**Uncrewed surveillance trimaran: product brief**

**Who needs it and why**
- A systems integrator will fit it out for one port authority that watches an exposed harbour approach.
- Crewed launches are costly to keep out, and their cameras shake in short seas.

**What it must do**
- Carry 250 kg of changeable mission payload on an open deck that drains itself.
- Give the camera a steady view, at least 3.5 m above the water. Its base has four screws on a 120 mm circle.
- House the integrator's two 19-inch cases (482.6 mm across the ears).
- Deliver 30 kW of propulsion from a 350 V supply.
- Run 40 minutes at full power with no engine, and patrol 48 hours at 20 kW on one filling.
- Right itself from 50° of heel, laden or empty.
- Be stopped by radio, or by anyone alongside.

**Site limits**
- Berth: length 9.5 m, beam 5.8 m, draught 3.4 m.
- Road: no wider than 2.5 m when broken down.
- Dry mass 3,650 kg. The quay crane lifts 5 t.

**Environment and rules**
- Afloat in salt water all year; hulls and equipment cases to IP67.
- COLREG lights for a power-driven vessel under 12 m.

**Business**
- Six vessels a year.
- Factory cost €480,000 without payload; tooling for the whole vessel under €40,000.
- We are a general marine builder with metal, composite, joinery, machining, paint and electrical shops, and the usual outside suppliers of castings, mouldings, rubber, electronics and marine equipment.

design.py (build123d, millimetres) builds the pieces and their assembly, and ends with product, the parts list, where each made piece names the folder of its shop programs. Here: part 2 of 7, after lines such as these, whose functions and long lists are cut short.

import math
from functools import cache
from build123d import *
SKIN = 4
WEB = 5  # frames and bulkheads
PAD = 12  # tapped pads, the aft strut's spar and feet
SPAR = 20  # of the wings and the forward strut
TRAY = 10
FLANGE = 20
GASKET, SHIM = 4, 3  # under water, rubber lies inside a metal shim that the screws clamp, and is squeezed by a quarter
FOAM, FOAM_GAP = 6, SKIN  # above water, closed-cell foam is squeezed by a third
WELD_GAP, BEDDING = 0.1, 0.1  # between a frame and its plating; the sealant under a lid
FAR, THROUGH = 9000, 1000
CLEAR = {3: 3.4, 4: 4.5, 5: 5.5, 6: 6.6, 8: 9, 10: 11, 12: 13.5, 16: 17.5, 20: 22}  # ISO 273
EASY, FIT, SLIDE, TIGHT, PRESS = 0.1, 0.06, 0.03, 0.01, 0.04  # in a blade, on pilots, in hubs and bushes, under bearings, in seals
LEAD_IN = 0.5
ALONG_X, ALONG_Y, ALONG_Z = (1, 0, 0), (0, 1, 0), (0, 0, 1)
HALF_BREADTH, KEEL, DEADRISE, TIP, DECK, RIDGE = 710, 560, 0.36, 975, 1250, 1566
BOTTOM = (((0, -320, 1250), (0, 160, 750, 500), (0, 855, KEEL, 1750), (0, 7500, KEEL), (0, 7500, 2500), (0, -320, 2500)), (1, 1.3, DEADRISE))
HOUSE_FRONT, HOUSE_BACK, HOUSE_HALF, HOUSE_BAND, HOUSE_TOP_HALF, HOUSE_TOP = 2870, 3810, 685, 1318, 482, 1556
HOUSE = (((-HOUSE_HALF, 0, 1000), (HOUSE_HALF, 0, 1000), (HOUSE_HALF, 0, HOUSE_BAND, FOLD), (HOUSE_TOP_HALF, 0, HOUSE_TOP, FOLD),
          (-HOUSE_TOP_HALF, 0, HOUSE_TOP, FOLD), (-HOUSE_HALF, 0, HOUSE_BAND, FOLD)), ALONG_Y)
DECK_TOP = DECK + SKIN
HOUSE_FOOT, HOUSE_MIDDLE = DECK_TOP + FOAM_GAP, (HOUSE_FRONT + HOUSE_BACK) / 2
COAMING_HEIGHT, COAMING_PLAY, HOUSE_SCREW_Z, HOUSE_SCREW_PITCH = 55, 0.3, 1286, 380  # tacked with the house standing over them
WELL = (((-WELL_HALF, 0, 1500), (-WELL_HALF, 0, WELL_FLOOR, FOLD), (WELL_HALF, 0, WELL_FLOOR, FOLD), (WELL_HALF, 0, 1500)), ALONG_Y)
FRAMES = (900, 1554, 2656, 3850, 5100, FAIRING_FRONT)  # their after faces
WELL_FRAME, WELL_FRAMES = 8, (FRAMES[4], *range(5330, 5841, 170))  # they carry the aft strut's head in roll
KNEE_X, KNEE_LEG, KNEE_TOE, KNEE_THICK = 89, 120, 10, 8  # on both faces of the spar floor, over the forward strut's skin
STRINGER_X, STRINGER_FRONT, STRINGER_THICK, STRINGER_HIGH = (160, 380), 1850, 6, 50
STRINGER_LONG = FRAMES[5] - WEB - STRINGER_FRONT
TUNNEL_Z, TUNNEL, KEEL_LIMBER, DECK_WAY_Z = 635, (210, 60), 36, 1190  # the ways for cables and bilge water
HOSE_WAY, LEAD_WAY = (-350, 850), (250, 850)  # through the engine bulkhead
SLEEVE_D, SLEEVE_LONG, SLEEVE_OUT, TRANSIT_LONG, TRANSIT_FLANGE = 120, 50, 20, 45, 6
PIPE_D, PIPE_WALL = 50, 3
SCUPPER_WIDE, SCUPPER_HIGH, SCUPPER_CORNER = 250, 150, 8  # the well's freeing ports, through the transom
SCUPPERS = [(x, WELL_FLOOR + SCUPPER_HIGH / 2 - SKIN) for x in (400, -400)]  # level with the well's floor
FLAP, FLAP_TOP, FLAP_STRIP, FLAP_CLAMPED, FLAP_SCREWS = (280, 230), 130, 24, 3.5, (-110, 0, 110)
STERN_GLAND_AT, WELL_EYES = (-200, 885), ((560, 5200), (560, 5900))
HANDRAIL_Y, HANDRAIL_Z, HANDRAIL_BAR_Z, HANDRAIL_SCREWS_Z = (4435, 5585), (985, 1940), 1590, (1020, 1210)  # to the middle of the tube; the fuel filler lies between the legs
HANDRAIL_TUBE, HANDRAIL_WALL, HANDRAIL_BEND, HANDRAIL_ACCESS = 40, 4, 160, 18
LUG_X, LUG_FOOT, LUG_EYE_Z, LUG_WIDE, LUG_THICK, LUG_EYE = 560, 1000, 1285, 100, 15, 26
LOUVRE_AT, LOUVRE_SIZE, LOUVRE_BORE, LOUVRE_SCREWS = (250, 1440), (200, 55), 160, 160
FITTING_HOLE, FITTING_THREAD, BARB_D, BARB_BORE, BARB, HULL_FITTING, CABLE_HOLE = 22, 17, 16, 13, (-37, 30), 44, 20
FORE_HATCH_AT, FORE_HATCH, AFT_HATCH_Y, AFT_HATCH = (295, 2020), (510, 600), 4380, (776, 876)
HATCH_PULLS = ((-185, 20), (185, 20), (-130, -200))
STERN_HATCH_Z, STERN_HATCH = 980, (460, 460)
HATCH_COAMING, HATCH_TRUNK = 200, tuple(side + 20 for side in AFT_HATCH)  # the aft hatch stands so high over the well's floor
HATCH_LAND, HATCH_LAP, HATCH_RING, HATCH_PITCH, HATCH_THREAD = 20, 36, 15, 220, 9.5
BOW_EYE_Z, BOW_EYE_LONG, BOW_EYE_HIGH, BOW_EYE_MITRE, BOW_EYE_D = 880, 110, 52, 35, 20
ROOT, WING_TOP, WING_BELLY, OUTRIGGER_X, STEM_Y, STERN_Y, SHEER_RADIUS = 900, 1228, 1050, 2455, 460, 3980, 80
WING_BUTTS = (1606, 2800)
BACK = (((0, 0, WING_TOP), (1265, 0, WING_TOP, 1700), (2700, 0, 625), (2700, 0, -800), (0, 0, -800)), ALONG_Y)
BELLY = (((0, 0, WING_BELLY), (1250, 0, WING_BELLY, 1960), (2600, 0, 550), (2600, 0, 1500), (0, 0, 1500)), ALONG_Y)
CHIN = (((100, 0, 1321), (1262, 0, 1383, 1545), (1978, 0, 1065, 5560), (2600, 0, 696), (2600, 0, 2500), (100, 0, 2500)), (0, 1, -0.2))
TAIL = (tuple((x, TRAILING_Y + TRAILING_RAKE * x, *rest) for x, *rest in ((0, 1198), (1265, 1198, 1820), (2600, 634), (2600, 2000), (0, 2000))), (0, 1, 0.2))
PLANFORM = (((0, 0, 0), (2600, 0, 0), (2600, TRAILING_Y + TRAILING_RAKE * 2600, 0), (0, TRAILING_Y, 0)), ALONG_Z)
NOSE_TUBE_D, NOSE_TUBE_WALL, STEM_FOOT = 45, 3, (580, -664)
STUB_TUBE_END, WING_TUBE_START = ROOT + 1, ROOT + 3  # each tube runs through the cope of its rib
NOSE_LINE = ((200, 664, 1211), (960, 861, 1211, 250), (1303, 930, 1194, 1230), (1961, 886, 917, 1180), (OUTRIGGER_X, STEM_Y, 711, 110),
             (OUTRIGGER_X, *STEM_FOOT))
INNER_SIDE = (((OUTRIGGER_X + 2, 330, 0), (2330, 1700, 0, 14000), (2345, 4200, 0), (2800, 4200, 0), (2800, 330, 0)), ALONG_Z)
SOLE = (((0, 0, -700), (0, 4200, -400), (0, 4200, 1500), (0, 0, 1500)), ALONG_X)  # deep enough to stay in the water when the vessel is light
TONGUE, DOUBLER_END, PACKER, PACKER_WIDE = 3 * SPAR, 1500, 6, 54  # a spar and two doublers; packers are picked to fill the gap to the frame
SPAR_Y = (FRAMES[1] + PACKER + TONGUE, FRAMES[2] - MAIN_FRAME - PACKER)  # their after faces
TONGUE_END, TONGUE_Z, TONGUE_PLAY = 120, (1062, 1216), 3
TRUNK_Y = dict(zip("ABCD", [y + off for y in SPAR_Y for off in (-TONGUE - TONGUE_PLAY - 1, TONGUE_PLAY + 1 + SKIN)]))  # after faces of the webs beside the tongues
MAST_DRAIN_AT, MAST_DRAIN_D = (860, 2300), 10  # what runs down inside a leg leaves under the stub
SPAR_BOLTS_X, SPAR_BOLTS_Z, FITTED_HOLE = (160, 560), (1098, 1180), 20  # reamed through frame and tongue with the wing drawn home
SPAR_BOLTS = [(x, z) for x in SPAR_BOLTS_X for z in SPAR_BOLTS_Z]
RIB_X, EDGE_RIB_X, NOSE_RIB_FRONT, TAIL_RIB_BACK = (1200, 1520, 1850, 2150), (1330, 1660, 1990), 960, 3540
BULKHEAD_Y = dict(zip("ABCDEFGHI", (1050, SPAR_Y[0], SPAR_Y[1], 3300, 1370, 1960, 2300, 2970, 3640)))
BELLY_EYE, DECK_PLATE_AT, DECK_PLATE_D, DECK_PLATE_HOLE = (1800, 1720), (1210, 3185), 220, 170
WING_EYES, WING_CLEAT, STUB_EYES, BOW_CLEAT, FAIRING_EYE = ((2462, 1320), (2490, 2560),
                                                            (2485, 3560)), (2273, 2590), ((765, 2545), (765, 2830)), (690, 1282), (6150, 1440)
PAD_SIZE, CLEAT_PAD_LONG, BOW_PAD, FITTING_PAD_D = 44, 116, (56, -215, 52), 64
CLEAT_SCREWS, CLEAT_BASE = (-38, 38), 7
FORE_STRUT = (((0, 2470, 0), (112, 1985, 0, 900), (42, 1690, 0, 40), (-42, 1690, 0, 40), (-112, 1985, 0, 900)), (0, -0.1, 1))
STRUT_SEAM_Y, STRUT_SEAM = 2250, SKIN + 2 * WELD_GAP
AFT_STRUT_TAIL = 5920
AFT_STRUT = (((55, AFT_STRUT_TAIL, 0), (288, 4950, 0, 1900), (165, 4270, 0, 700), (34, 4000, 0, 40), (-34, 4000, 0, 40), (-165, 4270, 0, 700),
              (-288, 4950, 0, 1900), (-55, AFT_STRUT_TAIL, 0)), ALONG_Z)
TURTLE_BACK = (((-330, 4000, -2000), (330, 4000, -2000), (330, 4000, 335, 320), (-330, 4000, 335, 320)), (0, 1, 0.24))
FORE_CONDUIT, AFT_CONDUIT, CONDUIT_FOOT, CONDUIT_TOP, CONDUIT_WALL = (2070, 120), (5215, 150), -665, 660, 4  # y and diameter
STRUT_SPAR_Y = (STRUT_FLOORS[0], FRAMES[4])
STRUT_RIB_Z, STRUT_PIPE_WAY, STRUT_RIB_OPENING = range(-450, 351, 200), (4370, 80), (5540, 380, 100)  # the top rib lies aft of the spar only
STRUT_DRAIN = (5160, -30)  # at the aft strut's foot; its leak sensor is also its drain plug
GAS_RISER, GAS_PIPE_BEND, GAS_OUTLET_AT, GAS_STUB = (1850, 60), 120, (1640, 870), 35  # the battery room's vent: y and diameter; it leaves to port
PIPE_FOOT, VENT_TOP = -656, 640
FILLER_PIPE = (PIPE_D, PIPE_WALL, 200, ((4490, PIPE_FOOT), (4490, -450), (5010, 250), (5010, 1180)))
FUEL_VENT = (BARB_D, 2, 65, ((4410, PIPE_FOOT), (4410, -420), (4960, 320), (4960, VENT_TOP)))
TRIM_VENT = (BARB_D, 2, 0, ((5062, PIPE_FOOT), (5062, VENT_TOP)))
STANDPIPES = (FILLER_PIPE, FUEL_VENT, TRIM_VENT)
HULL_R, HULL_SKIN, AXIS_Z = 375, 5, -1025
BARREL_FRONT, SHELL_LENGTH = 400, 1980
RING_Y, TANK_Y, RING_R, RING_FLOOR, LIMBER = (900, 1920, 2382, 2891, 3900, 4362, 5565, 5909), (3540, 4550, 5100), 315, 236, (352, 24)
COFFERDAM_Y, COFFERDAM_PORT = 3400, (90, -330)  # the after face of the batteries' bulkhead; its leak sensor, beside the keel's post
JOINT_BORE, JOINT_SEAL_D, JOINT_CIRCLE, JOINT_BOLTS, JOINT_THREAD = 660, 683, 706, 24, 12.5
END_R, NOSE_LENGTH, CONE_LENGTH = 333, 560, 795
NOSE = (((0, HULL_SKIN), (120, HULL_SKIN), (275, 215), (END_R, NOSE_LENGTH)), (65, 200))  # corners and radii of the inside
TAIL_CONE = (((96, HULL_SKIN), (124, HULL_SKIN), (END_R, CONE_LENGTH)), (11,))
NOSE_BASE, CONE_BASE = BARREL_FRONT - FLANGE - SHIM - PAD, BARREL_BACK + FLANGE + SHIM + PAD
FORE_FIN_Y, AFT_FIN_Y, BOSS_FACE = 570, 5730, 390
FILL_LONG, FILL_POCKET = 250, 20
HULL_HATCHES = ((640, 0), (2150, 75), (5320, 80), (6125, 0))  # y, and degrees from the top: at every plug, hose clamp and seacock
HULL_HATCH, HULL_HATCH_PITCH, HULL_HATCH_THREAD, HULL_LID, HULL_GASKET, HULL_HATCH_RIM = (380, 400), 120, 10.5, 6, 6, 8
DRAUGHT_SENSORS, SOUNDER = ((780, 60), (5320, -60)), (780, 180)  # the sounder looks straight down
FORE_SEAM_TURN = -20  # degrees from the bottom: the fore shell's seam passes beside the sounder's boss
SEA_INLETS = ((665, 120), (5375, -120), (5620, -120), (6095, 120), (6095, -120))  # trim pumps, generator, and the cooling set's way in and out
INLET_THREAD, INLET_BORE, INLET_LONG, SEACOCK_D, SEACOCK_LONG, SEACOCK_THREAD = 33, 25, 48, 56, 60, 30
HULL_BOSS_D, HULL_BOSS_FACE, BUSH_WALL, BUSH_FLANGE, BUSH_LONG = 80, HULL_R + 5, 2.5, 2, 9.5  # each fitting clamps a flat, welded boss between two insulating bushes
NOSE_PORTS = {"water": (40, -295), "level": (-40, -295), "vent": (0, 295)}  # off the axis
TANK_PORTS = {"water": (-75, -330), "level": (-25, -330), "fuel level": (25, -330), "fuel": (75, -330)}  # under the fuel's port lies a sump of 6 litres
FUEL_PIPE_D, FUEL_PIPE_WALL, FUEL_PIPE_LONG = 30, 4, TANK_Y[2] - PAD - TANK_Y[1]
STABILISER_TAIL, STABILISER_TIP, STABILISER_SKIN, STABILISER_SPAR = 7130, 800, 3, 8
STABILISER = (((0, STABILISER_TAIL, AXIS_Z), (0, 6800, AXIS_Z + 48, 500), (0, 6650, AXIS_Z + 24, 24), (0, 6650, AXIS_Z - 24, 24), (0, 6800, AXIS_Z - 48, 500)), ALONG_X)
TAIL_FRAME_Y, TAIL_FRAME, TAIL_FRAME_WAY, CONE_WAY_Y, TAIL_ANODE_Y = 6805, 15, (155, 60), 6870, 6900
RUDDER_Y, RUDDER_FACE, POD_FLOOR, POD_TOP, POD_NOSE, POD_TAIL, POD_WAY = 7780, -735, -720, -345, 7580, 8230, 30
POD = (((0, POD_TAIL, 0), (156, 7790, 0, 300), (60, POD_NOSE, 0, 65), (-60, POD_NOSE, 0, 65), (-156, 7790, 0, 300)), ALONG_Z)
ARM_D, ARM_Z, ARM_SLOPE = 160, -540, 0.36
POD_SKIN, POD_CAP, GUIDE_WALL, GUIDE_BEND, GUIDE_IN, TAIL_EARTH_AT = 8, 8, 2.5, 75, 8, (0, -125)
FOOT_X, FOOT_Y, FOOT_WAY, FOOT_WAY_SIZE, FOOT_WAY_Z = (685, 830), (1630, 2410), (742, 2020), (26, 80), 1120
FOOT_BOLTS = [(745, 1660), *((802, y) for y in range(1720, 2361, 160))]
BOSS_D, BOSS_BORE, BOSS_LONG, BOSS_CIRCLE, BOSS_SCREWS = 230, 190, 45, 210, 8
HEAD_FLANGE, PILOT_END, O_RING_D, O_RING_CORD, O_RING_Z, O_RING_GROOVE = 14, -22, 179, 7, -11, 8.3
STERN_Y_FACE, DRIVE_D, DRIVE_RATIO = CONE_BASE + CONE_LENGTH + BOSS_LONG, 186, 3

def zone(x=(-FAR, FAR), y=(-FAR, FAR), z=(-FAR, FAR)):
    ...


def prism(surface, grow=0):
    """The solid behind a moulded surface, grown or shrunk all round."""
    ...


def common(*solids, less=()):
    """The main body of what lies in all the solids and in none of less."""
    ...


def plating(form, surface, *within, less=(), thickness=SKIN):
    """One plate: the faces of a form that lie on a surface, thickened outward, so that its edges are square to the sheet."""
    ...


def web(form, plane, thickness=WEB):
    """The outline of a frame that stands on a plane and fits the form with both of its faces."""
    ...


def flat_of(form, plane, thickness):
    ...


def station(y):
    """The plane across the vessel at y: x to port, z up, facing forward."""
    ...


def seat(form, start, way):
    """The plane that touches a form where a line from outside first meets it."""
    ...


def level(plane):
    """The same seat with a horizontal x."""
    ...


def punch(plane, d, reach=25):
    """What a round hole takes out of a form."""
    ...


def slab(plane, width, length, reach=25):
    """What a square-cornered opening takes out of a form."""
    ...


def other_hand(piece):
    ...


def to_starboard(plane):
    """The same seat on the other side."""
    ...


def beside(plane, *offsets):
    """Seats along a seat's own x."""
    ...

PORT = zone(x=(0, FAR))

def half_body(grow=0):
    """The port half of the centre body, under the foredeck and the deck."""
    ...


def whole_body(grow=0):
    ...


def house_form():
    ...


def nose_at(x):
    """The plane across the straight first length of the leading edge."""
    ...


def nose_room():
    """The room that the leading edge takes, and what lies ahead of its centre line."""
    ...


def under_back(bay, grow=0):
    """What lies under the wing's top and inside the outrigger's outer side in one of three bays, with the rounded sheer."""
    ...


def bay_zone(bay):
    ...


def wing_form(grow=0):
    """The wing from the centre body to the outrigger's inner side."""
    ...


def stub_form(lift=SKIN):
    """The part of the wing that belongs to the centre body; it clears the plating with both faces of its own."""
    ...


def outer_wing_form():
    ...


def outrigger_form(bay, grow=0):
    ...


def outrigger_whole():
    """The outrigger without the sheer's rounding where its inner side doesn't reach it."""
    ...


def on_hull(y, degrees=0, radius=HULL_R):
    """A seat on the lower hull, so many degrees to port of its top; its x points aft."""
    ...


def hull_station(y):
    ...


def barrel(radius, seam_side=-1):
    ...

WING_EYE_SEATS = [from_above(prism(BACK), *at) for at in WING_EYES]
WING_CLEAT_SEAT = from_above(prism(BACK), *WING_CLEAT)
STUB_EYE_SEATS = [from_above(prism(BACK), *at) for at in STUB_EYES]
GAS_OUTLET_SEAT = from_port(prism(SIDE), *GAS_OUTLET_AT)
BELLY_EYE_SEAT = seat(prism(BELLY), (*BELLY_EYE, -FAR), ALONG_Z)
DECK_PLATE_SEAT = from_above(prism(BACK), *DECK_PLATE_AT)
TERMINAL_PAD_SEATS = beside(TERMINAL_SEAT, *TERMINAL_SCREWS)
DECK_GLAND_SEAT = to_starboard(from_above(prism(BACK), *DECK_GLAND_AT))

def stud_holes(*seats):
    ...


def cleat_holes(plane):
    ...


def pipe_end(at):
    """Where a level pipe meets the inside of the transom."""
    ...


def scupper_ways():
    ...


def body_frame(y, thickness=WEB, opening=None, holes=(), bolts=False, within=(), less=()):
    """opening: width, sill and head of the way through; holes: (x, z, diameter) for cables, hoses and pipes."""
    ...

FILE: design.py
def make_strut_knee():
    """Stands square on the bottom, and spreads the pull of the strut's skin where it crosses the spar floor."""
    with BuildPart() as knee:
        with BuildSketch(Plane.YZ):
            Polygon((0, 0), (KNEE_LEG, 0), (KNEE_LEG, KNEE_TOE), (KNEE_TOE, KNEE_LEG), (0, KNEE_LEG), align=None)
        extrude(amount=KNEE_THICK / 2, both=True)
    return knee.part


def make_engine_bulkhead():
    return body_frame(FRAMES[3], holes=[(*at, SLEEVE_D + EASY) for at in ((0, TUNNEL_Z), HOSE_WAY, LEAD_WAY)])


def make_well_frame():
    return body_frame(WELL_FRAMES[0], WELL_FRAME, opening=(600, 745, 900), less=[prism(WELL, SKIN + WELD_GAP)])


def make_stern_bulkhead():
    return body_frame(FRAMES[5], holes=[(*STERN_GLAND_AT, FITTING_HOLE)], less=scupper_ways())


def mitred_tube(d, wall, length, mitre):
    """Its square end lies on z = 0, its mitred end below."""
    with BuildPart() as tube:
        with BuildSketch():
            Circle(d / 2)
            Circle(d / 2 - wall, mode=Mode.SUBTRACT)
        extrude(amount=-length - 100)
        split(bisect_by=Plane.XY.offset(-length).rotated((0, mitre, 0)))
    return tube.part


def pipe_run(at, front):
    """A pipe that butts on the transom: its seat at the forward end, its length, and the mitre."""
    end = pipe_end(at)
    return Plane((at[0], front, at[1]), x_dir=(0, 0, -1), z_dir=(0, -1, 0)), end.origin.Y - front - WELD_GAP, end.z_dir.get_angle(Vector(ALONG_Y))


SCUPPER_RUNS = [pipe_run(at, FRAMES[5]) for at in SCUPPERS]
FLAP_SEATS = [plane.shift_origin(plane.from_local_coords((0, FLAP_TOP - FLAP_STRIP / 2, 0))) for plane in (level(pipe_end(at)) for at in SCUPPERS)]
FLAP_SCREW_SEATS = [screw for plane in FLAP_SEATS for screw in beside(plane, *FLAP_SCREWS)]
FLAP_THREAD_PLACES = [Pos(x, 0) for x in FLAP_SCREWS]


def make_sleeve():
    """Takes a transit in a bulkhead."""
    return ring(SLEEVE_D - 2 * CONDUIT_WALL, SLEEVE_D, -SLEEVE_LONG, 0)


def make_lifting_lug():
    """The vessel is craned from a spreader by these two, which bear nearly all of it, and by the bow cleats."""
    with BuildPart() as lug:
        with BuildSketch(station(FRAMES[3] + LUG_THICK)):
            with Locations((0, LUG_EYE_Z)):
                Rectangle(LUG_WIDE, LUG_EYE_Z - LUG_FOOT, align=(Align.CENTER, Align.MAX))
                Circle(LUG_WIDE / 2)
                Circle(LUG_EYE / 2, mode=Mode.SUBTRACT)
        extrude(amount=LUG_THICK)
    return lug.part


def make_handrail():
    """Bent from one square tube, and taken off for the road. Its screws clamp the wall that lies on the well, and go in through the other."""
    half, reach, (foot, top) = HANDRAIL_TUBE / 2, (HANDRAIL_Y[1] - HANDRAIL_Y[0]) / 2, HANDRAIL_Z
    bore = HANDRAIL_TUBE - 2 * HANDRAIL_WALL
    with BuildLine() as line:
        FilletPolyline([(0, -reach, foot), (0, -reach, top), (0, reach, top), (0, reach, foot)], radius=HANDRAIL_BEND)
    with BuildPart() as rail:
        with BuildSketch(Plane((0, -reach, foot))):
            Rectangle(HANDRAIL_TUBE, HANDRAIL_TUBE)
            Rectangle(bore, bore, mode=Mode.SUBTRACT)
        sweep(path=line.wire())
        with Locations([Pos(-half, y, z) * Rot(0, -90, 0) for y in (-reach, reach) for z in HANDRAIL_SCREWS_Z]):
            CounterBoreHole(CLEAR[10] / 2, HANDRAIL_ACCESS / 2, HANDRAIL_TUBE - HANDRAIL_WALL)
    return rail.part


def make_handrail_bar():
    """Welded between the legs, so that nobody slips out under the rail."""
    bore = HANDRAIL_TUBE - 2 * HANDRAIL_WALL
    with BuildPart() as bar:
        with BuildSketch(Plane.XZ):
            Rectangle(HANDRAIL_TUBE, HANDRAIL_TUBE)
            Rectangle(bore, bore, mode=Mode.SUBTRACT)
        extrude(amount=(HANDRAIL_Y[1] - HANDRAIL_Y[0] - HANDRAIL_TUBE) / 2 - WELD_GAP, both=True)
    return bar.part


def make_scupper_pipe():
    _, length, mitre = SCUPPER_RUNS[0]
    with BuildPart() as tube:
        with BuildSketch():
            RectangleRounded(SCUPPER_HIGH, SCUPPER_WIDE, SCUPPER_CORNER)
            RectangleRounded(SCUPPER_HIGH - 2 * SKIN, SCUPPER_WIDE - 2 * SKIN, SCUPPER_CORNER - SKIN, mode=Mode.SUBTRACT)
        extrude(amount=-length - 100)
        split(bisect_by=Plane.XY.offset(-length).rotated((0, mitre, 0)))
    return tube.part


def flap_layer(length, thickness, hole):
    """It hangs from the row of screws over a scupper."""
    with BuildPart() as layer:
        with BuildSketch():
            with Locations((0, (FLAP_STRIP - length) / 2)):
                RectangleRounded(FLAP[0], length, 6)
            with Locations(FLAP_THREAD_PLACES):
                Circle(hole / 2, mode=Mode.SUBTRACT)
        extrude(amount=thickness)
    return layer.part


def make_scupper_flap():
    """Lies shut on the sloping transom, against a following sea."""
    return flap_layer(FLAP[1], GASKET, CLEAR[6])


def make_flap_strip():
    return flap_layer(FLAP_STRIP, SKIN, CLEAR[6])


def make_flap_pad():
    """Welded inside the transom; its threads are blind."""
    with BuildPart() as strip:
        with BuildSketch():
            RectangleRounded(FLAP[0], FLAP_STRIP, 6)
        extrude(amount=-HATCH_RING)
        with Locations(FLAP_THREAD_PLACES):
            add(blind_hole(6, HATCH_THREAD, True, run_out=2), mode=Mode.SUBTRACT)
    return strip.part


def make_stringer():
    with BuildPart() as bar:
        Box(STRINGER_THICK, STRINGER_LONG, STRINGER_HIGH, align=(Align.CENTER, Align.MIN, Align.MIN))
    return bar.part


UNDER_TIP = seat(prism(BOTTOM), (0, -FAR, BOW_EYE_Z), ALONG_Y)
STEM_SEAT = Plane(UNDER_TIP.origin, x_dir=ALONG_X, z_dir=(0, UNDER_TIP.z_dir.Y, UNDER_TIP.z_dir.Z))
BOW_EYE_BEVEL = PAD / 2 / math.tan(math.asin(abs(UNDER_TIP.z_dir.X)))
BOW_EYE_SECTION = ((0, 0), (BOW_EYE_BEVEL, -PAD / 2), (BOW_EYE_HIGH, -PAD / 2), (BOW_EYE_HIGH, PAD / 2), (BOW_EYE_BEVEL, PAD / 2))  # z, x
BOW_EYE_PLACE = Pos(PAD / 2, 0, BOW_EYE_HIGH - BOW_EYE_D) * Rot(0, 90, 0)


def make_bow_eye():
    """A lug whose bevelled foot stands in the groove between the edges of the two bottom plates."""
    with BuildPart() as lug:
        with BuildSketch(Plane.ZX):
            Polygon(*BOW_EYE_SECTION, align=None)
        extrude(amount=BOW_EYE_LONG / 2, both=True)
        with BuildSketch(Plane.YZ):
            Trapezoid(BOW_EYE_LONG, BOW_EYE_HIGH, 90 - BOW_EYE_MITRE, align=(Align.CENTER, Align.MIN))
        extrude(amount=PAD, both=True, mode=Mode.INTERSECT)
        with Locations(BOW_EYE_PLACE):
            Hole(BOW_EYE_D / 2)
    return lug.part


def stud_pad(width, length, thickness=PAD, d=10, screws=(0,), middle=0):
    """Backs a fitting, and is tapped for it; its top lies on z = 0."""
    with BuildPart() as pad:
        with BuildSketch():
            with Locations((middle, 0)):
                RectangleRounded(width, length, 6)
            with Locations([(x, 0) for x in screws]):
                Circle(d / 2, mode=Mode.SUBTRACT)
        extrude(amount=-thickness)
    return pad.part


def make_pad():
    return stud_pad(PAD_SIZE, PAD_SIZE)


def make_cleat_pad():
    """Reaches to the aft spar."""
    return stud_pad(CLEAT_PAD_LONG, 2 * (SPAR_Y[1] - SPAR - WELD_GAP - WING_CLEAT[1]), FLANGE, 12, CLEAT_SCREWS)


def make_bow_cleat_pad():
    """Reaches to the collision bulkhead's weld."""
    wide, front, back = BOW_PAD
    return stud_pad(back - front, wide, FLANGE, 12, CLEAT_SCREWS, (front + back) / 2)


def round_pad(d):
    with BuildPart() as pad:
        with BuildSketch():
            Circle(FITTING_PAD_D / 2)
            Circle(d / 2, mode=Mode.SUBTRACT)
        extrude(amount=-PAD)
    return pad.part


def make_fitting_pad():
    return round_pad(20)  # M20 x 1.5


def make_button_pad():
    return round_pad(22)  # M22 x 1.5


# ---------------------------------------------------------------- Hatches and deckhouse


def hatch_screws(size, pitch=HATCH_PITCH):
    """Places evenly spaced round the land."""
    spans = [side - HATCH_LAND for side in size]
    across, along = (math.ceil(span / pitch) for span in spans)
    return [Pos(spans[0] * (i / across - 0.5), spans[1] * (j / along - 0.5)) for i in range(across + 1)
            for j in range(along + 1) if i in (0, across) or j in (0, along)]


def hatch_layer(size, thickness, outside, inside=None):
    """A plate whose edge, and whose opening, lie so far inside the lid's edge."""
    with BuildPart() as layer:
        with BuildSketch():
            RectangleRounded(size[0] - 2 * outside, size[1] - 2 * outside, 8)
            if inside:
                RectangleRounded(size[0] - 2 * inside, size[1] - 2 * inside, 10, mode=Mode.SUBTRACT)
        extrude(amount=thickness)
    return layer.part


def hatch_ring(size):
    """Welded under the plating; its threads are blind."""
    with BuildPart() as frame:
        add(hatch_layer(size, -HATCH_RING, -4, HATCH_LAP))
        with Locations(hatch_screws(size)):
            add(blind_hole(6, HATCH_THREAD, True, run_out=2), mode=Mode.SUBTRACT)
    return frame.part


def hatch_lid(size):
    with BuildPart() as lid:
        add(hatch_layer(size, SKIN, 0))
        with Locations(hatch_screws(size)):
            Hole(CLEAR[6] / 2)
    return lid.part


def make_fore_hatch_ring():
    return hatch_ring(FORE_HATCH)


def make_fore_hatch_gasket():
    return hatch_layer(FORE_HATCH, FOAM, HATCH_LAND + 1, HATCH_LAP)


def make_fore_hatch():
    with BuildPart() as lid:
        add(hatch_lid(FORE_HATCH))
        with Locations(*HATCH_PULLS):
            Hole(CLEAR[10] / 2)
    return lid.part


def make_aft_hatch_ring():
    return hatch_ring(AFT_HATCH)


def make_aft_hatch_gasket():
    return hatch_layer(AFT_HATCH, FOAM, HATCH_LAND + 1, HATCH_LAP)


def make_aft_hatch():
    return hatch_lid(AFT_HATCH)


def hatch_wall(length):
    with BuildPart() as wall:
        Box(length, SKIN, HATCH_COAMING, align=(Align.CENTER, Align.MIN, Align.MAX))
    return wall.part


def make_hatch_side():
    return hatch_wall(HATCH_TRUNK[1] + 2 * SKIN)


def make_hatch_end():
    return hatch_wall(HATCH_TRUNK[0])


def make_hatch_land():
    """Tops the aft hatch's coaming."""
    with BuildPart() as land:
        with BuildSketch():
            Rectangle(*(side + 2 * SKIN for side in HATCH_TRUNK))
            Rectangle(*(side - 2 * HATCH_LAND for side in AFT_HATCH), mode=Mode.SUBTRACT)
        extrude(amount=SKIN)
        with Locations(hatch_screws(AFT_HATCH)):
            Hole(CLEAR[6] / 2)
    return land.part


def make_stern_hatch_ring():
    return hatch_ring(STERN_HATCH)


def make_stern_hatch_gasket():
    return hatch_layer(STERN_HATCH, FOAM, HATCH_LAND + 1, HATCH_LAP)


def make_stern_hatch():
    """The way to the plugs of the stop buttons."""
    return hatch_lid(STERN_HATCH)


HOUSE_SCREW_SEATS = [Plane((side * HOUSE_HALF, HOUSE_MIDDLE + k * HOUSE_SCREW_PITCH, HOUSE_SCREW_Z), z_dir=(side, 0, 0)) for side in (1, -1)
                     for k in (-1, 0, 1)]


def make_house_roof():
    return plating(house_form(), prism(HOUSE), less=[punch(plane, CLEAR[8]) for plane in HOUSE_SCREW_SEATS])


def make_house_front():
    return plating(house_form(), zone(y=(HOUSE_FRONT, FAR)))


def make_house_back():
    with BuildPart() as plate:
        add(plating(house_form(), zone(y=(-FAR, HOUSE_BACK))))
        with BuildSketch(station(HOUSE_BACK)):  # the generator's air
            with Locations(LOUVRE_AT, (-LOUVRE_AT[0], LOUVRE_AT[1])):
                Circle(LOUVRE_BORE / 2)
                with GridLocations(LOUVRE_SCREWS, LOUVRE_SCREWS, 2, 2):
                    Circle(CLEAR[6] / 2)
        extrude(amount=-SKIN, mode=Mode.SUBTRACT)
    return plate.part


def make_house_gasket():
    with BuildPart() as gasket:
        with BuildSketch(Plane((0, HOUSE_MIDDLE, DECK_TOP))):
            RectangleRounded(2 * HOUSE_HALF + 20, HOUSE_BACK - HOUSE_FRONT + 20, 6)
            Rectangle(2 * HOUSE_HALF, HOUSE_BACK - HOUSE_FRONT, mode=Mode.SUBTRACT)
        extrude(amount=FOAM)
    return gasket.part


def make_side_coaming():
    with BuildPart() as bar:
        with BuildSketch(Plane.YZ.offset(HOUSE_HALF - COAMING_PLAY)):
            with Locations((HOUSE_MIDDLE, DECK_TOP + COAMING_HEIGHT / 2)):
                Rectangle(HOUSE_BACK - HOUSE_FRONT - 2, COAMING_HEIGHT)
            with Locations((HOUSE_MIDDLE, HOUSE_SCREW_Z)), GridLocations(HOUSE_SCREW_PITCH, 0, 3, 1):
                Circle(8 / 2, mode=Mode.SUBTRACT)  # M8
        extrude(amount=-TRAY)
    return bar.part


def make_end_coaming():
    with BuildPart() as bar:
        Box(2 * (HOUSE_HALF - COAMING_PLAY - TRAY), TRAY, COAMING_HEIGHT, align=(Align.CENTER, Align.CENTER, Align.MIN))
    return bar.part


# ---------------------------------------------------------------- Wing stubs


def stub_top_holes():
    foot = [punch(Plane((x, y, WING_TOP)), CLEAR[12]) for x, y in FOOT_BOLTS]
    return [*foot, slab(Plane((*FOOT_WAY, WING_TOP)), *FOOT_WAY_SIZE), *stud_holes(*STUB_EYE_SEATS)]


def make_stub_top_port():
    return plating(stub_form(), prism(BACK), less=stub_top_holes())


def make_stub_top_starboard():
    return other_hand(plating(stub_form(), prism(BACK), less=[*stub_top_holes(), punch(to_starboard(DECK_GLAND_SEAT), FITTING_HOLE, 10)]))


def make_stub_chin():
    return plating(stub_form(0.6 * SKIN), prism(CHIN))


def make_stub_belly():
    return plating(stub_form(), prism(BELLY), less=[punch(Plane((*MAST_DRAIN_AT, WING_BELLY)), MAST_DRAIN_D)])


def make_stub_tail():
    return plating(stub_form(), prism(TAIL))


def make_stub_trailing_edge():
    return plating(stub_form(), prism(PLANFORM), zone(x=(HALF_BREADTH + SKIN + 1.4, FAR)))


def root_rib(x, play):
    """A rib at the wing's root, coped to the leading edge and welded tight all round, with the slots for the spars."""
    plane = Plane.YZ.offset(x)
    with BuildPart() as rib:
        with BuildSketch(plane):
            add(web(common(wing_form(-WELD_GAP), zone(x=(ROOT - 20, ROOT + 20)), less=nose_room()), plane))
            with Locations([(y - TONGUE / 2, sum(TONGUE_Z) / 2) for y in SPAR_Y]):
                Rectangle(TONGUE + 2 * play, TONGUE_Z[1] - TONGUE_Z[0] + 2 * play, mode=Mode.SUBTRACT)
        extrude(amount=WEB)
    return rib.part


def make_stub_rib():
    return root_rib(ROOT - FOAM_GAP - WEB, TONGUE_PLAY)


def make_trunk_web(letter):
    """Two of them box in a tongue from the stub's rib to the side, so that its slot is shut off from the stub."""
    room = common(wing_form(-WELD_GAP), zone(x=(0, ROOT - FOAM_GAP - WEB)), less=[half_body(SKIN + SLIDE)])
    return flat_of(room, station(TRUNK_Y[letter]), SKIN)


def make_root_gasket():
    """A collar round a spar's tongue."""
    high = TONGUE_Z[1] - TONGUE_Z[0]
    with BuildPart() as collar:
        with BuildSketch():
            RectangleRounded(high + 24, TONGUE + 36, 6)
            Rectangle(high + 0.4, TONGUE + 0.4, mode=Mode.SUBTRACT)
        extrude(amount=FOAM)
    return collar.part

@cache
def stub_tube_end():
    """The leading edge between the root and the centre body: its seat at the root, its length, and the mitre at the plating."""
    root = nose_at(STUB_TUBE_END)
    cut = seat(half_body(SKIN + WELD_GAP), root.origin, -root.z_dir)
    return Plane(root.origin, cut.z_dir - root.z_dir * cut.z_dir.dot(root.z_dir),
                 root.z_dir), (root.origin - cut.origin).length, cut.z_dir.get_angle(root.z_dir)


def make_stub_nose_tube():
    return mitred_tube(NOSE_TUBE_D, NOSE_TUBE_WALL, *stub_tube_end()[1:])


def foot_plate(hole, thickness):
    with BuildPart() as plate:
        with BuildSketch():
            with Locations((sum(FOOT_X) / 2, sum(FOOT_Y) / 2)):
                RectangleRounded(FOOT_X[1] - FOOT_X[0], FOOT_Y[1] - FOOT_Y[0], 20)
            with Locations(FOOT_BOLTS):
                Circle(hole / 2, mode=Mode.SUBTRACT)
            with Locations(FOOT_WAY):
                RectangleRounded(*FOOT_WAY_SIZE, 6, mode=Mode.SUBTRACT)
        extrude(amount=thickness)
    return plate.part


def make_mast_pad():
    with BuildPart() as pad:
        with Locations((0, 0, WING_TOP - FLANGE)):
            add(foot_plate(12, FLANGE))  # M12
    return pad.part


# ---------------------------------------------------------------- Wings and outriggers


def wing_top(bay, *seats):
    """One of three plates that run from the root over the sheer down to the outrigger's sole."""
    within = [zone(x=(ROOT, FAR)), bay_zone(bay), prism(SOLE), prism(PLANFORM)]
    openings = (nose_room(), cleat_holes(WING_CLEAT_SEAT), [punch(DECK_PLATE_SEAT, DECK_PLATE_HOLE)])[bay]
    return plating(under_back(bay), under_back(bay), *within, less=[*openings, *stud_holes(*seats)])


@cache
def make_fore_top_port():
    return wing_top(0, WING_EYE_SEATS[0])


def make_fore_top_starboard():
    return other_hand(make_fore_top_port())


def make_middle_top_port():
    return wing_top(1, WING_EYE_SEATS[1])


def make_middle_top_starboard():
    return other_hand(wing_top(1, WING_EYE_SEATS[1], *map(to_starboard, TERMINAL_PAD_SEATS)))


@cache
def make_aft_top_port():
    return wing_top(2, WING_EYE_SEATS[2])


def make_aft_top_starboard():
    return other_hand(make_aft_top_port())


@cache
def make_wing_chin_port():
    return plating(outer_wing_form(), prism(CHIN))


def make_wing_chin_starboard():
    return other_hand(make_wing_chin_port())


@cache
def make_wing_belly_port():
    return plating(outer_wing_form(), prism(BELLY), less=stud_holes(BELLY_EYE_SEAT))


def make_wing_belly_starboard():
    return other_hand(make_wing_belly_port())


@cache
def make_wing_tail_port():
    return plating(outer_wing_form(), prism(TAIL))


def make_wing_tail_starboard():
    return other_hand(make_wing_tail_port())


def make_wing_trailing_edge():
    return plating(outer_wing_form(), prism(PLANFORM))


@cache
def make_inner_side_port():
    under_sheer = prism((((0, 400, 711), (0, 560, 732), (0, 760, 746), (0, 760, 900), (0, 400, 900)), ALONG_X))
    return plating(outrigger_whole(), prism(INNER_SIDE), less=[Pos(SKIN, 0, 0) * nose_room()[0] & zone(z=(640, FAR)), under_sheer])


def make_inner_side_starboard():
    return other_hand(make_inner_side_port())


def make_outrigger_sole():
    return plating(outrigger_whole(), prism(SOLE))


def make_outrigger_transom():
    return plating(outrigger_form(2), zone(y=(0, STERN_Y)))


@cache
def wing_nose_path():
    start = nose_at(WING_TUBE_START)
    with BuildLine() as line:
        FilletPolyline([start.origin, *(corner[:3] for corner in NOSE_LINE[1:])], radius=[corner[3] for corner in NOSE_LINE[1:-1]])
    return start, line.wire()


@cache
def make_nose_tube_port():
    start, path = wing_nose_path()
    with BuildPart() as tube:
        with BuildSketch(start):
            Circle(NOSE_TUBE_D / 2)
            Circle(NOSE_TUBE_D / 2 - NOSE_TUBE_WALL, mode=Mode.SUBTRACT)
        sweep(path=path)
    return tube.part


def make_nose_tube_starboard():
    return other_hand(make_nose_tube_port())


def make_tube_plug():
    with BuildPart() as disc:
        with BuildSketch():
            Circle(NOSE_TUBE_D / 2 - NOSE_TUBE_WALL - WELD_GAP)
        extrude(amount=-SKIN)
    return disc.part


def wing_spar(y, end=FAR, layers=1):
    with BuildPart() as spar:
        with BuildSketch(station(y)):
            add(web(common(wing_form(-WELD_GAP), zone(x=(ROOT + WEB, end))), station(y), layers * SPAR))
            with Locations((TONGUE_END, TONGUE_Z[0])):
                Rectangle(ROOT + 2 * WEB - TONGUE_END, TONGUE_Z[1] - TONGUE_Z[0], align=Align.MIN)
            with Locations(SPAR_BOLTS):
                Circle(FITTED_HOLE / 2, mode=Mode.SUBTRACT)
            with Locations((1360, 1090), (1690, 970), (2000, 845)):
                Circle(35, mode=Mode.SUBTRACT)
        extrude(amount=SPAR)
    return spar.part


def make_fore_doubler():
    return wing_spar(SPAR_Y[0] - SPAR, DOUBLER_END, 2)


def make_aft_doubler():
    return wing_spar(SPAR_Y[1] - SPAR, DOUBLER_END, 2)


def make_packer():
    with BuildPart() as packer:
        with BuildSketch(station(0)):
            with Locations((0, sum(TONGUE_Z) / 2)):
                RectangleRounded(PACKER_WIDE, TONGUE_Z[1] - TONGUE_Z[0], 6)
            with Locations([(0, z) for z in SPAR_BOLTS_Z]):
                Circle(CLEAR[20] / 2, mode=Mode.SUBTRACT)
        extrude(amount=PACKER)
    return packer.part


def make_fore_spar():
    return wing_spar(SPAR_Y[0])


def make_aft_spar():
    return wing_spar(SPAR_Y[1])


def make_root_rib():
    return root_rib(ROOT, 0.5)


def wing_rib(number):
    plane = Plane.YZ.offset(RIB_X[number - 1])
    back = SPAR_Y[1] - (TONGUE if plane.origin.X < DOUBLER_END else SPAR)
    with BuildPart() as rib:
        with BuildSketch(plane) as outline:
            add(web(common(wing_form(-WELD_GAP), zone(y=(SPAR_Y[0], back))), plane, SKIN))
            with Locations(outline.sketch_local.center()), GridLocations(310, 0, 3, 1):
                SlotOverall(230, 70, mode=Mode.SUBTRACT)
        extrude(amount=SKIN)
    return rib.part


def make_wing_rib_a():
    return wing_rib(1)


def make_wing_rib_b():
    return wing_rib(2)


def make_wing_rib_c():
    return wing_rib(3)


def make_wing_rib_d():
    return wing_rib(4)


def edge_rib(letter, front, back):
    """Stiffens the skins ahead of the spars, or behind them."""
    return flat_of(common(wing_form(-WELD_GAP), zone(y=(front, back))), Plane.YZ.offset(EDGE_RIB_X["ABC".index(letter)]), SKIN)


def make_nose_rib(letter):
    return edge_rib(letter, NOSE_RIB_FRONT, SPAR_Y[0] - (TONGUE if letter == "A" else SPAR))


def make_tail_rib(letter):
    return edge_rib(letter, SPAR_Y[1], TAIL_RIB_BACK)


def make_outrigger_bulkhead(letter):
    y = BULKHEAD_Y[letter]
    bay = sum(y > butt for butt in WING_BUTTS)
    return flat_of(outrigger_form(bay, -WELD_GAP), station(y), SKIN)


# ---------------------------------------------------------------- Struts

STRUT_SEAM_PLANE = Plane((0, STRUT_SEAM_Y, 0), x_dir=ALONG_X, z_dir=Vector(FORE_STRUT[1]).cross(Vector(ALONG_X)))


@cache
def strut_form(surface, grow=0):
    """From the lower hull up to the centre body; it is welded to both."""
    within = [prism(TURTLE_BACK, -SKIN - WELD_GAP if grow else 0)] if surface is AFT_STRUT else []
    toe = [] if grow else [barrel(HULL_R + 5 * WELD_GAP) & zone(y=(0, STRUT_SPAR_Y[0] - 110))]  # the fore strut leans, and its square edge dips
    return common(prism(surface, grow), zone(z=(AXIS_Z, 900)), *within, less=[whole_body(SKIN + SLIDE), barrel(HULL_R + WELD_GAP), *toe])


def make_fore_strut_skin():
    return plating(strut_form(FORE_STRUT), prism(FORE_STRUT), slab(STRUT_SEAM_PLANE.offset(-STRUT_SEAM / 2 - THROUGH), FAR, FAR, THROUGH))


def make_fore_strut_tail():
    return plating(strut_form(FORE_STRUT), prism(FORE_STRUT), slab(STRUT_SEAM_PLANE.offset(STRUT_SEAM / 2 + THROUGH), FAR, FAR, THROUGH), PORT)


def make_fore_strut_web():
    """The skin and the tail plates butt on it."""
    return flat_of(strut_form(FORE_STRUT, SKIN / 4), STRUT_SEAM_PLANE.offset(-SKIN / 2), SKIN)


AFT_STRUT_FLANK, AFT_STRUT_END = zone(x=(0, FAR), y=(0, AFT_STRUT_TAIL - 0.1)), zone(y=(0, AFT_STRUT_TAIL))


@cache
def make_aft_strut_skin_port():
    return plating(strut_form(AFT_STRUT), prism(AFT_STRUT), AFT_STRUT_FLANK)


def make_aft_strut_skin_starboard():
    return other_hand(make_aft_strut_skin_port())


def make_aft_strut_end():
    return plating(strut_form(AFT_STRUT), AFT_STRUT_END)


def make_turtle_back():
    return plating(strut_form(AFT_STRUT), prism(TURTLE_BACK), thickness=-SKIN)


def strut_spar(surface, y, thickness):
    with BuildPart() as spar:
        with BuildSketch(station(y)):
            add(web(strut_form(surface, -WELD_GAP), station(y), thickness))
            with Locations((0, -20)), GridLocations(0, 300, 1, 3):
                SlotOverall(180, 60 if surface is FORE_STRUT else 150, rotation=90, mode=Mode.SUBTRACT)
        extrude(amount=thickness)
    return spar.part


def make_fore_strut_spar():
    return strut_spar(FORE_STRUT, STRUT_SPAR_Y[0], SPAR)


def make_aft_strut_spar():
    return strut_spar(AFT_STRUT, STRUT_SPAR_Y[1], PAD)


def make_strut_nose_rib():
    """Open toward the spar, for the pipes."""
    front, width = STRUT_PIPE_WAY
    with BuildPart() as rib:
        with BuildSketch():
            add(web(common(prism(AFT_STRUT, -WELD_GAP), zone(y=(0, STRUT_SPAR_Y[1] - PAD))), Plane.XY))
            with Locations((0, STRUT_SPAR_Y[1])):
                SlotOverall(2 * (STRUT_SPAR_Y[1] - front), width, rotation=90, mode=Mode.SUBTRACT)
        extrude(amount=SKIN)
    return rib.part


def make_strut_tail_rib():
    y, length, width = STRUT_RIB_OPENING
    with BuildPart() as rib:
        with BuildSketch():
            add(web(common(prism(AFT_STRUT, -WELD_GAP), zone(y=(STRUT_SPAR_Y[1], FAR))), Plane.XY))
            with Locations((0, AFT_CONDUIT[0])):
                Circle(AFT_CONDUIT[1] / 2 + TONGUE_PLAY, mode=Mode.SUBTRACT)
            with Locations((0, y)):
                SlotOverall(length, width, rotation=90, mode=Mode.SUBTRACT)
        extrude(amount=SKIN)
    return rib.part


def conduit(d):
    return ring(d - 2 * CONDUIT_WALL, d, CONDUIT_FOOT, CONDUIT_TOP)


def make_fore_conduit():
    return conduit(FORE_CONDUIT[1])


def make_aft_conduit():
    return conduit(AFT_CONDUIT[1])


def standpipe_path(pipe):
    _, _, radius, corners = pipe
    with BuildLine() as line:
        FilletPolyline([(0, *corner) for corner in corners], radius=radius)
    return line.wire()


def standpipe(pipe):
    d, wall, _, corners = pipe
    with BuildPart() as tube:
        with BuildSketch(Plane((0, *corners[0]))):
            Circle(d / 2)
            Circle(d / 2 - wall, mode=Mode.SUBTRACT)
        sweep(path=standpipe_path(pipe))
    return tube.part


def make_filler_pipe():
    return standpipe(FILLER_PIPE)


def make_fuel_vent_pipe():
    return standpipe(FUEL_VENT)


def make_trim_vent_pipe():
    d, wall, _, _ = TRIM_VENT
    return ring(d - 2 * wall, d, PIPE_FOOT, VENT_TOP)


def make_gas_riser():
    """Leads what a faulty cell gives off from the top of the battery room up the fore strut."""
    return ring(GAS_RISER[1] - 2 * PIPE_WALL, GAS_RISER[1], CONDUIT_FOOT, VENT_TOP)


def gas_elbow_path():
    knee, end = (GAS_OUTLET_SEAT.offset(out).origin for out in (-400, GAS_STUB))
    with BuildLine() as line:
        FilletPolyline([(0, GAS_RISER[0], VENT_TOP), (0, GAS_RISER[0], knee.Z), knee, end], radius=GAS_PIPE_BEND)
    return line.wire()


def make_gas_elbow():
    with BuildPart() as tube:
        with BuildSketch(Plane((0, GAS_RISER[0], VENT_TOP))):
            Circle(GAS_RISER[1] / 2)
            Circle(GAS_RISER[1] / 2 - PIPE_WALL, mode=Mode.SUBTRACT)
        sweep(path=gas_elbow_path())
    return tube.part


# ---------------------------------------------------------------- Lower hull

ACTUATOR_SEATS = {"port fore fin": on_hull(FORE_FIN_Y, 90, BOSS_FACE), "starboard fore fin": on_hull(FORE_FIN_Y, -90, BOSS_FACE),
                  "port aft fin": on_hull(AFT_FIN_Y, 90, BOSS_FACE), "starboard aft fin": on_hull(AFT_FIN_Y, -90, BOSS_FACE),
                  "rudder": Plane((0, RUDDER_Y, RUDDER_FACE), x_dir=ALONG_Y, z_dir=(0, 0, -1))}
*FIN_SEATS, RUDDER_SEAT = ACTUATOR_SEATS.values()
SENSOR_SEATS, INLET_SEATS = ([on_hull(*at, HULL_BOSS_FACE) for at in places] for places in ((*DRAUGHT_SENSORS, SOUNDER), SEA_INLETS))
STRUT_DRAIN_SEAT = on_hull(*STRUT_DRAIN, HULL_R + 2)


def hull_hatch_room(at, radius, inset):
    """What lies so far inside the edge of a hatch in the lower hull."""
    length, girth = HULL_HATCH
    return slab(on_hull(*at), length - 2 * inset, 2 * radius * math.sin((girth / 2 - inset) / HULL_R), 90)


def hull_hatch_screws(at, radius):
    return [on_hull(at[0] + place.position.X, at[1] + math.degrees(place.position.Y / HULL_R), radius) for place in hatch_screws(HULL_HATCH, HULL_HATCH_PITCH)]


def hull_hatch_layer(radius, thickness, outside, inside=None, less=(), form=None):
    """A rolled plate of the foremost hatch."""
    opening, form = [hull_hatch_room(HULL_HATCHES[0], radius, inside)] if inside else [], form or barrel(radius)
    return plating(form, form, hull_hatch_room(HULL_HATCHES[0], radius, outside), less=[*opening, *less], thickness=thickness)


HULL_RING_FACE = HULL_R - HULL_SKIN - WELD_GAP / 2
HATCH_RAIL_OUT, HATCH_RAIL_LONG = HULL_HATCH_RIM + HATCH_LAND / 2, HULL_HATCH[0] - 2 * HATCH_LAP
HATCH_RAIL_SEAT = on_hull(HULL_HATCHES[0][0], math.degrees((HULL_HATCH[1] - HATCH_LAND) / 2 / HULL_R), math.sqrt(HULL_RING_FACE ** 2 - HATCH_RAIL_OUT ** 2))
HATCH_RIB_BACK = HULL_HATCHES[0][0] - HATCH_RAIL_LONG / 2
HATCH_RIB_PLACES = [plane.location for plane in hull_hatch_screws(HULL_HATCHES[0], HULL_RING_FACE) if plane.origin.Y < HATCH_RIB_BACK]
HATCH_RAIL_PLACES = [Pos(s * HULL_HATCH_PITCH / 2, 0) for s in (-1, 1)]


def hatch_rib_blank():
    return hull_hatch_layer(HULL_RING_FACE - HATCH_RING, HATCH_RING, -HULL_HATCH_RIM, less=[zone(y=(HATCH_RIB_BACK, FAR))])


def make_hatch_rib():
    """Two ribs and two rails are welded into a frame inside the shell, and dressed flush at its corners; their threads are blind."""
    with BuildPart() as rib:
        add(hatch_rib_blank())
        with Locations(HATCH_RIB_PLACES):
            add(blind_hole(6, HULL_HATCH_THREAD, True, run_out=2), mode=Mode.SUBTRACT)
    return rib.part


def hatch_rail_blank():
    with BuildPart() as rail:
        with Locations((0, -HATCH_RAIL_OUT)):
            Box(HATCH_RAIL_LONG, HULL_HATCH_RIM + HATCH_LAP, HATCH_RING, align=(Align.CENTER, Align.MIN, Align.MAX))
    return rail.part


def make_hatch_rail():
    with BuildPart() as rail:
        add(hatch_rail_blank())
        with Locations(HATCH_RAIL_PLACES):
            add(blind_hole(6, HULL_HATCH_THREAD, True, run_out=2), mode=Mode.SUBTRACT)
    return rail.part


def make_hull_hatch_gasket():
    """Its ends follow the ring, and its narrow sides lie flat."""
    half_arc = (HULL_HATCH[1] / 2 - HATCH_LAP - LEAD_IN) / HULL_R
    apex = AXIS_Z + HULL_RING_FACE / math.cos(half_arc)
    eaves = apex - HULL_R * math.tan(half_arc)
    bed = prism((((-HULL_R, 0, eaves), (0, 0, apex, HULL_RING_FACE), (HULL_R, 0, eaves)), ALONG_Y))
    return hull_hatch_layer(HULL_RING_FACE, HULL_GASKET, HATCH_LAND + 2, HATCH_LAP, form=bed)


def make_hull_hatch():
    return hull_hatch_layer(HULL_R + BEDDING / 2, HULL_LID, 0, less=[punch(plane, CLEAR[6]) for plane in hull_hatch_screws(HULL_HATCHES[0], HULL_R)])


def barrel_shell(number):
    front, inside = BARREL_FRONT + (number - 1) * SHELL_LENGTH, HULL_R - HULL_SKIN
    rounds = [*[(plane, BOSS_D + 2 * WELD_GAP) for plane in FIN_SEATS], *[(on_hull(y), d + EASY) for y, d in (FORE_CONDUIT, AFT_CONDUIT, GAS_RISER)],
              *[(on_hull(corners[0][0]), d + EASY) for d, _, _, corners in STANDPIPES], *[(plane, HULL_BOSS_D + EASY) for plane in SENSOR_SEATS + INLET_SEATS],
              (STRUT_DRAIN_SEAT, FITTING_PAD_D + EASY), *[(plane, CLEAR[6]) for at in HULL_HATCHES for plane in hull_hatch_screws(at, HULL_R)]]
    holes = [punch(plane, d, 60) for plane, d in rounds if front < plane.origin.Y < front + SHELL_LENGTH]
    holes += [hull_hatch_room(at, inside, HATCH_LAND) for at in HULL_HATCHES]
    seam_side = (-1) ** number  # the seams are staggered: the middle one lies on top, away from the keel
    form, seam = barrel(inside, seam_side), zone(x=(-0.5, 0.5), z=(AXIS_Z, FAR) if seam_side > 0 else (-FAR, AXIS_Z))
    if number == 1:
        form, seam = (shape.rotate(Axis((0, 0, AXIS_Z), ALONG_Y), FORE_SEAM_TURN) for shape in (form, seam))
    return plating(form, form, zone(y=(front, front + SHELL_LENGTH)), less=[seam, post_room(), *holes], thickness=HULL_SKIN)


def make_fore_shell():
    return barrel_shell(1)


def make_middle_shell():
    return barrel_shell(2)


def make_aft_shell():
    return barrel_shell(3)


def make_ring_frame():
    """Its floor carries the rails; water and fuel pass through the lower hole, air through the upper."""
    with BuildPart() as ring:
        with BuildSketch() as opening:
            Circle(RING_R)
            split(bisect_by=Plane.XZ.offset(RING_FLOOR), keep=Keep.BOTTOM)
        with BuildSketch():
            Circle(HULL_R - HULL_SKIN - WELD_GAP)
            add(opening.sketch, mode=Mode.SUBTRACT)
            with PolarLocations(LIMBER[0], 2, start_angle=90):
                Circle(LIMBER[1] / 2, mode=Mode.SUBTRACT)
        extrude(ring.pending_faces[-1], amount=WEB)
    return ring.part


def hull_boss(d):
    """Let into the shell and welded on both sides."""
    return ring(d + 2 * (BUSH_WALL + EASY), HULL_BOSS_D, -FLANGE, 0)


def make_inlet_boss():
    return hull_boss(INLET_THREAD)


def make_sensor_boss():
    return hull_boss(16)


def tank_end(d=0, ports=()):
    return joint_layer(0, PAD, 2 * (HULL_R - HULL_SKIN - WELD_GAP), False, [(*at, d) for at in ports])


def make_tank_bulkhead():
    return tank_end()


def make_cofferdam_bulkhead():
    """Keeps the batteries from the fuel tank's wall, and carries the keel's post."""
    return tank_end(20, [COFFERDAM_PORT])  # M20 x 1.5


FUEL_PORTS = (TANK_PORTS["fuel level"], TANK_PORTS["fuel"])


def make_fuel_bulkhead():
    return tank_end(FUEL_PIPE_D - 2 * FUEL_PIPE_WALL, FUEL_PORTS)


def make_fuel_pipe():
    """Leads from the bottom of the fuel tank through the aft trim tank."""
    return ring(FUEL_PIPE_D - 2 * FUEL_PIPE_WALL, FUEL_PIPE_D, 0, FUEL_PIPE_LONG)


def make_trim_bulkhead():
    return tank_end(20, TANK_PORTS.values())  # M20 x 1.5


def joint_layer(bore, thickness, outside=2 * HULL_R, bolts=True, ports=()):
    """A ring, shim, gasket or flange of the joint at each end of the barrel; ports: (x, y, diameter)."""
    with BuildPart() as layer:
        with BuildSketch():
            Circle(outside / 2)
            if bolts:
                with PolarLocations(JOINT_CIRCLE / 2, JOINT_BOLTS, start_angle=180 / JOINT_BOLTS):
                    Circle(CLEAR[10] / 2, mode=Mode.SUBTRACT)
            for x, y, d in [(0, 0, bore)] * bool(bore) + list(ports):
                with Locations((x, y)):
                    Circle(d / 2, mode=Mode.SUBTRACT)
        extrude(amount=thickness)
    return layer.part


def make_end_ring():
    """Its threads lie outside the gasket, and are blind."""
    with BuildPart() as part:
        add(joint_layer(JOINT_BORE, FLANGE, bolts=False))
        with Locations(JOINT_THREAD_PLACES):
            add(blind_hole(10, JOINT_THREAD, True, run_out=2), mode=Mode.SUBTRACT)
    return part.part


def make_joint_shim():
    return joint_layer(JOINT_SEAL_D + 3, SHIM)


def make_joint_gasket():
    return joint_layer(JOINT_BORE, GASKET, JOINT_SEAL_D, bolts=False)


def make_nose_flange():
    """Closes the nose, which is the forward trim tank."""
    return joint_layer(0, PAD, ports=[(*at, 20) for at in NOSE_PORTS.values()])  # M20 x 1.5


def make_tail_flange():
    """The motor hangs free in its bore."""
    ways = [(place.position.X, place.position.Y, 170) for place in PolarLocations(215, 6)]
    return joint_layer(DRIVE_D + 8, PAD, ports=[*ways, (0, -RING_R, LIMBER[1]), (*TAIL_EARTH_AT, 8)])  # M8


def mandrel(corners, rounds):
    """The inside of a spun piece, from its clamped face at z = 0 outward."""
    with BuildLine() as line:
        FilletPolyline(corners, radius=rounds)
    return line.wire()


def spun(inside):
    with BuildPart() as shell:
        with BuildSketch(Plane.XZ):
            with BuildLine():
                add(inside)
                offset(amount=HULL_SKIN, side=Side.RIGHT)
            make_face()
        revolve(axis=Axis.Z)
    return shell.part


def make_nose():
    return spun(mandrel(*NOSE))


def cone_way_place():
    """Of the hole for the rudder's lead."""
    return hull_station(CONE_BASE + CONE_LENGTH).location.inverse() * on_cone(CONE_WAY_Y).location


def make_tail_cone():
    with BuildPart() as cone:
        add(spun(mandrel(*TAIL_CONE)))
        with Locations(cone_way_place()):
            Hole(POD_WAY / 2, 2 * HULL_SKIN)
    return cone.part


def flank_radius(shape, distance, skin=HULL_SKIN):
    """Of the nose or the tail cone, so far from its flange."""
    (small, start), (large, end) = shape[0][-2:]
    slope = (large - small) / (end - start)
    return large - slope * distance + skin * math.hypot(1, slope)


def flange_fill(shape):
    """Fairs the step at a flange; it is cast round pins that leave a way to each screw."""
    near, far = (flank_radius(shape, distance, HULL_SKIN + SLIDE) for distance in (0, FILL_LONG))
    with BuildPart() as fill:
        with BuildSketch(Plane.XZ):
            Polygon((near, 0), (HULL_R, 0), (far + LEAD_IN, FILL_LONG), (far, FILL_LONG), align=None)
        revolve(axis=Axis.Z)
        with Locations(JOINT_THREAD_PLACES):
            Hole(FILL_POCKET / 2)
    return fill.part


@cache
def cone_form(grow=0):
    radii = (flank_radius(TAIL_CONE, distance, HULL_SKIN + grow) for distance in (0, CONE_LENGTH))
    return Solid.make_cone(*radii, CONE_LENGTH, Plane((0, CONE_BASE, AXIS_Z), x_dir=(0, 0, -1), z_dir=ALONG_Y))


def on_cone(y, degrees=0):
    """A seat on the tail cone; its x points aft."""
    here, further = (on_hull(at, degrees, flank_radius(TAIL_CONE, at - CONE_BASE)) for at in (y, y + 1))
    along = further.origin - here.origin
    return Plane(here.origin, x_dir=along, z_dir=along.cross(here.y_dir))


def make_tail_frame():
    """Backs the stabilisers' spars and the foot of the rudder's arm."""
    radius = flank_radius(TAIL_CONE, TAIL_FRAME_Y - CONE_BASE, -WELD_GAP / 2)
    return joint_layer(DRIVE_D + 8, TAIL_FRAME, 2 * radius, False, [(0, *TAIL_FRAME_WAY), (0, -radius, KEEL_LIMBER)])


@cache
def stabiliser_form(grow=0):
    toe = [] if grow else [cone_form(1) & zone(y=(0, STABILISER[0][2][1] + 25))]  # the square edge of the nose dips
    return common(prism(STABILISER, grow), zone(x=(0, STABILISER_TIP)), less=[cone_form(WELD_GAP), *toe])


def make_stabiliser_skin():
    seam = zone(y=(STABILISER_TAIL - 50, FAR), z=(AXIS_Z - 0.5, AXIS_Z + 0.5))
    return plating(stabiliser_form(), prism(STABILISER), less=[seam], thickness=STABILISER_SKIN)


def make_stabiliser_spar():
    return flat_of(stabiliser_form(-WELD_GAP), station(TAIL_FRAME_Y), STABILISER_SPAR)


def make_stabiliser_tip():
    return flat_of(common(prism(STABILISER, STABILISER_SKIN), zone(y=(0, STABILISER_TAIL))), Plane.YZ.offset(STABILISER_TIP), SKIN)


POD_WAY_SEAT = Plane((0, POD_NOSE, ARM_Z), z_dir=ALONG_Y)
ARM_AXIS = Axis(POD_WAY_SEAT.origin, (0, -1, -ARM_SLOPE))
POD_LID_SEAT = Plane((0, RUDDER_Y, POD_TOP + POD_CAP + 3), x_dir=ALONG_Y, z_dir=ALONG_Z)
GUIDE_CORNERS = [*[on_cone(CONE_WAY_Y).offset(out).origin for out in (-GUIDE_IN, 90)], *[POD_WAY_SEAT.offset(aft).origin for aft in (-70, GUIDE_IN)]]


def make_pod_skin():
    """Thick, because it carries the rudder's load into the arm with no frame behind it."""
    seam = zone(x=(-0.5, 0.5), y=(POD_TAIL - 50, FAR))
    return plating(prism(POD), prism(POD), zone(z=(POD_FLOOR, POD_TOP)), less=[seam, punch(POD_WAY_SEAT, POD_WAY + EASY)], thickness=POD_SKIN)


def pod_end(z, thickness):
    with BuildPart() as plate:
        add(flat_of(common(prism(POD, POD_SKIN), zone(y=(0, POD_TAIL))), Plane.XY.offset(z), thickness))
        with Locations((0, RUDDER_Y, z)):
            Hole((BOSS_D + EASY) / 2)
    return plate.part


def make_pod_floor():
    return pod_end(POD_FLOOR - PAD, PAD)


def make_pod_cap():
    return pod_end(POD_TOP, POD_CAP)


def make_pod_lid():
    """Closes the hand hole over the plug of the rudder's actuator."""
    with BuildPart() as lid:
        revolve(stepped(PILOT_END, *PILOT), Axis.Z)
        chamfer(rims(lid, (PILOT_D, PILOT_END)), LEAD_IN)
        chamfer(rims(lid, (BOSS_D, HEAD_FLANGE)), 2)
        with Locations(BOSS_SCREW_PLACES):
            Hole(CLEAR[8] / 2)
    return lid.part


def lead_guide_path():
    with BuildLine() as line:
        FilletPolyline(GUIDE_CORNERS, radius=GUIDE_BEND)
    return line.wire()


def make_lead_guide():
    """The rudder's lead is pushed down it from the pod, and taken on by hand in the cone before the stern drive goes in."""
    with BuildPart() as tube:
        with BuildSketch(on_cone(CONE_WAY_Y).offset(-GUIDE_IN)):
            Circle(POD_WAY / 2)
            Circle(POD_WAY / 2 - GUIDE_WALL, mode=Mode.SUBTRACT)
        sweep(path=lead_guide_path())
    return tube.part
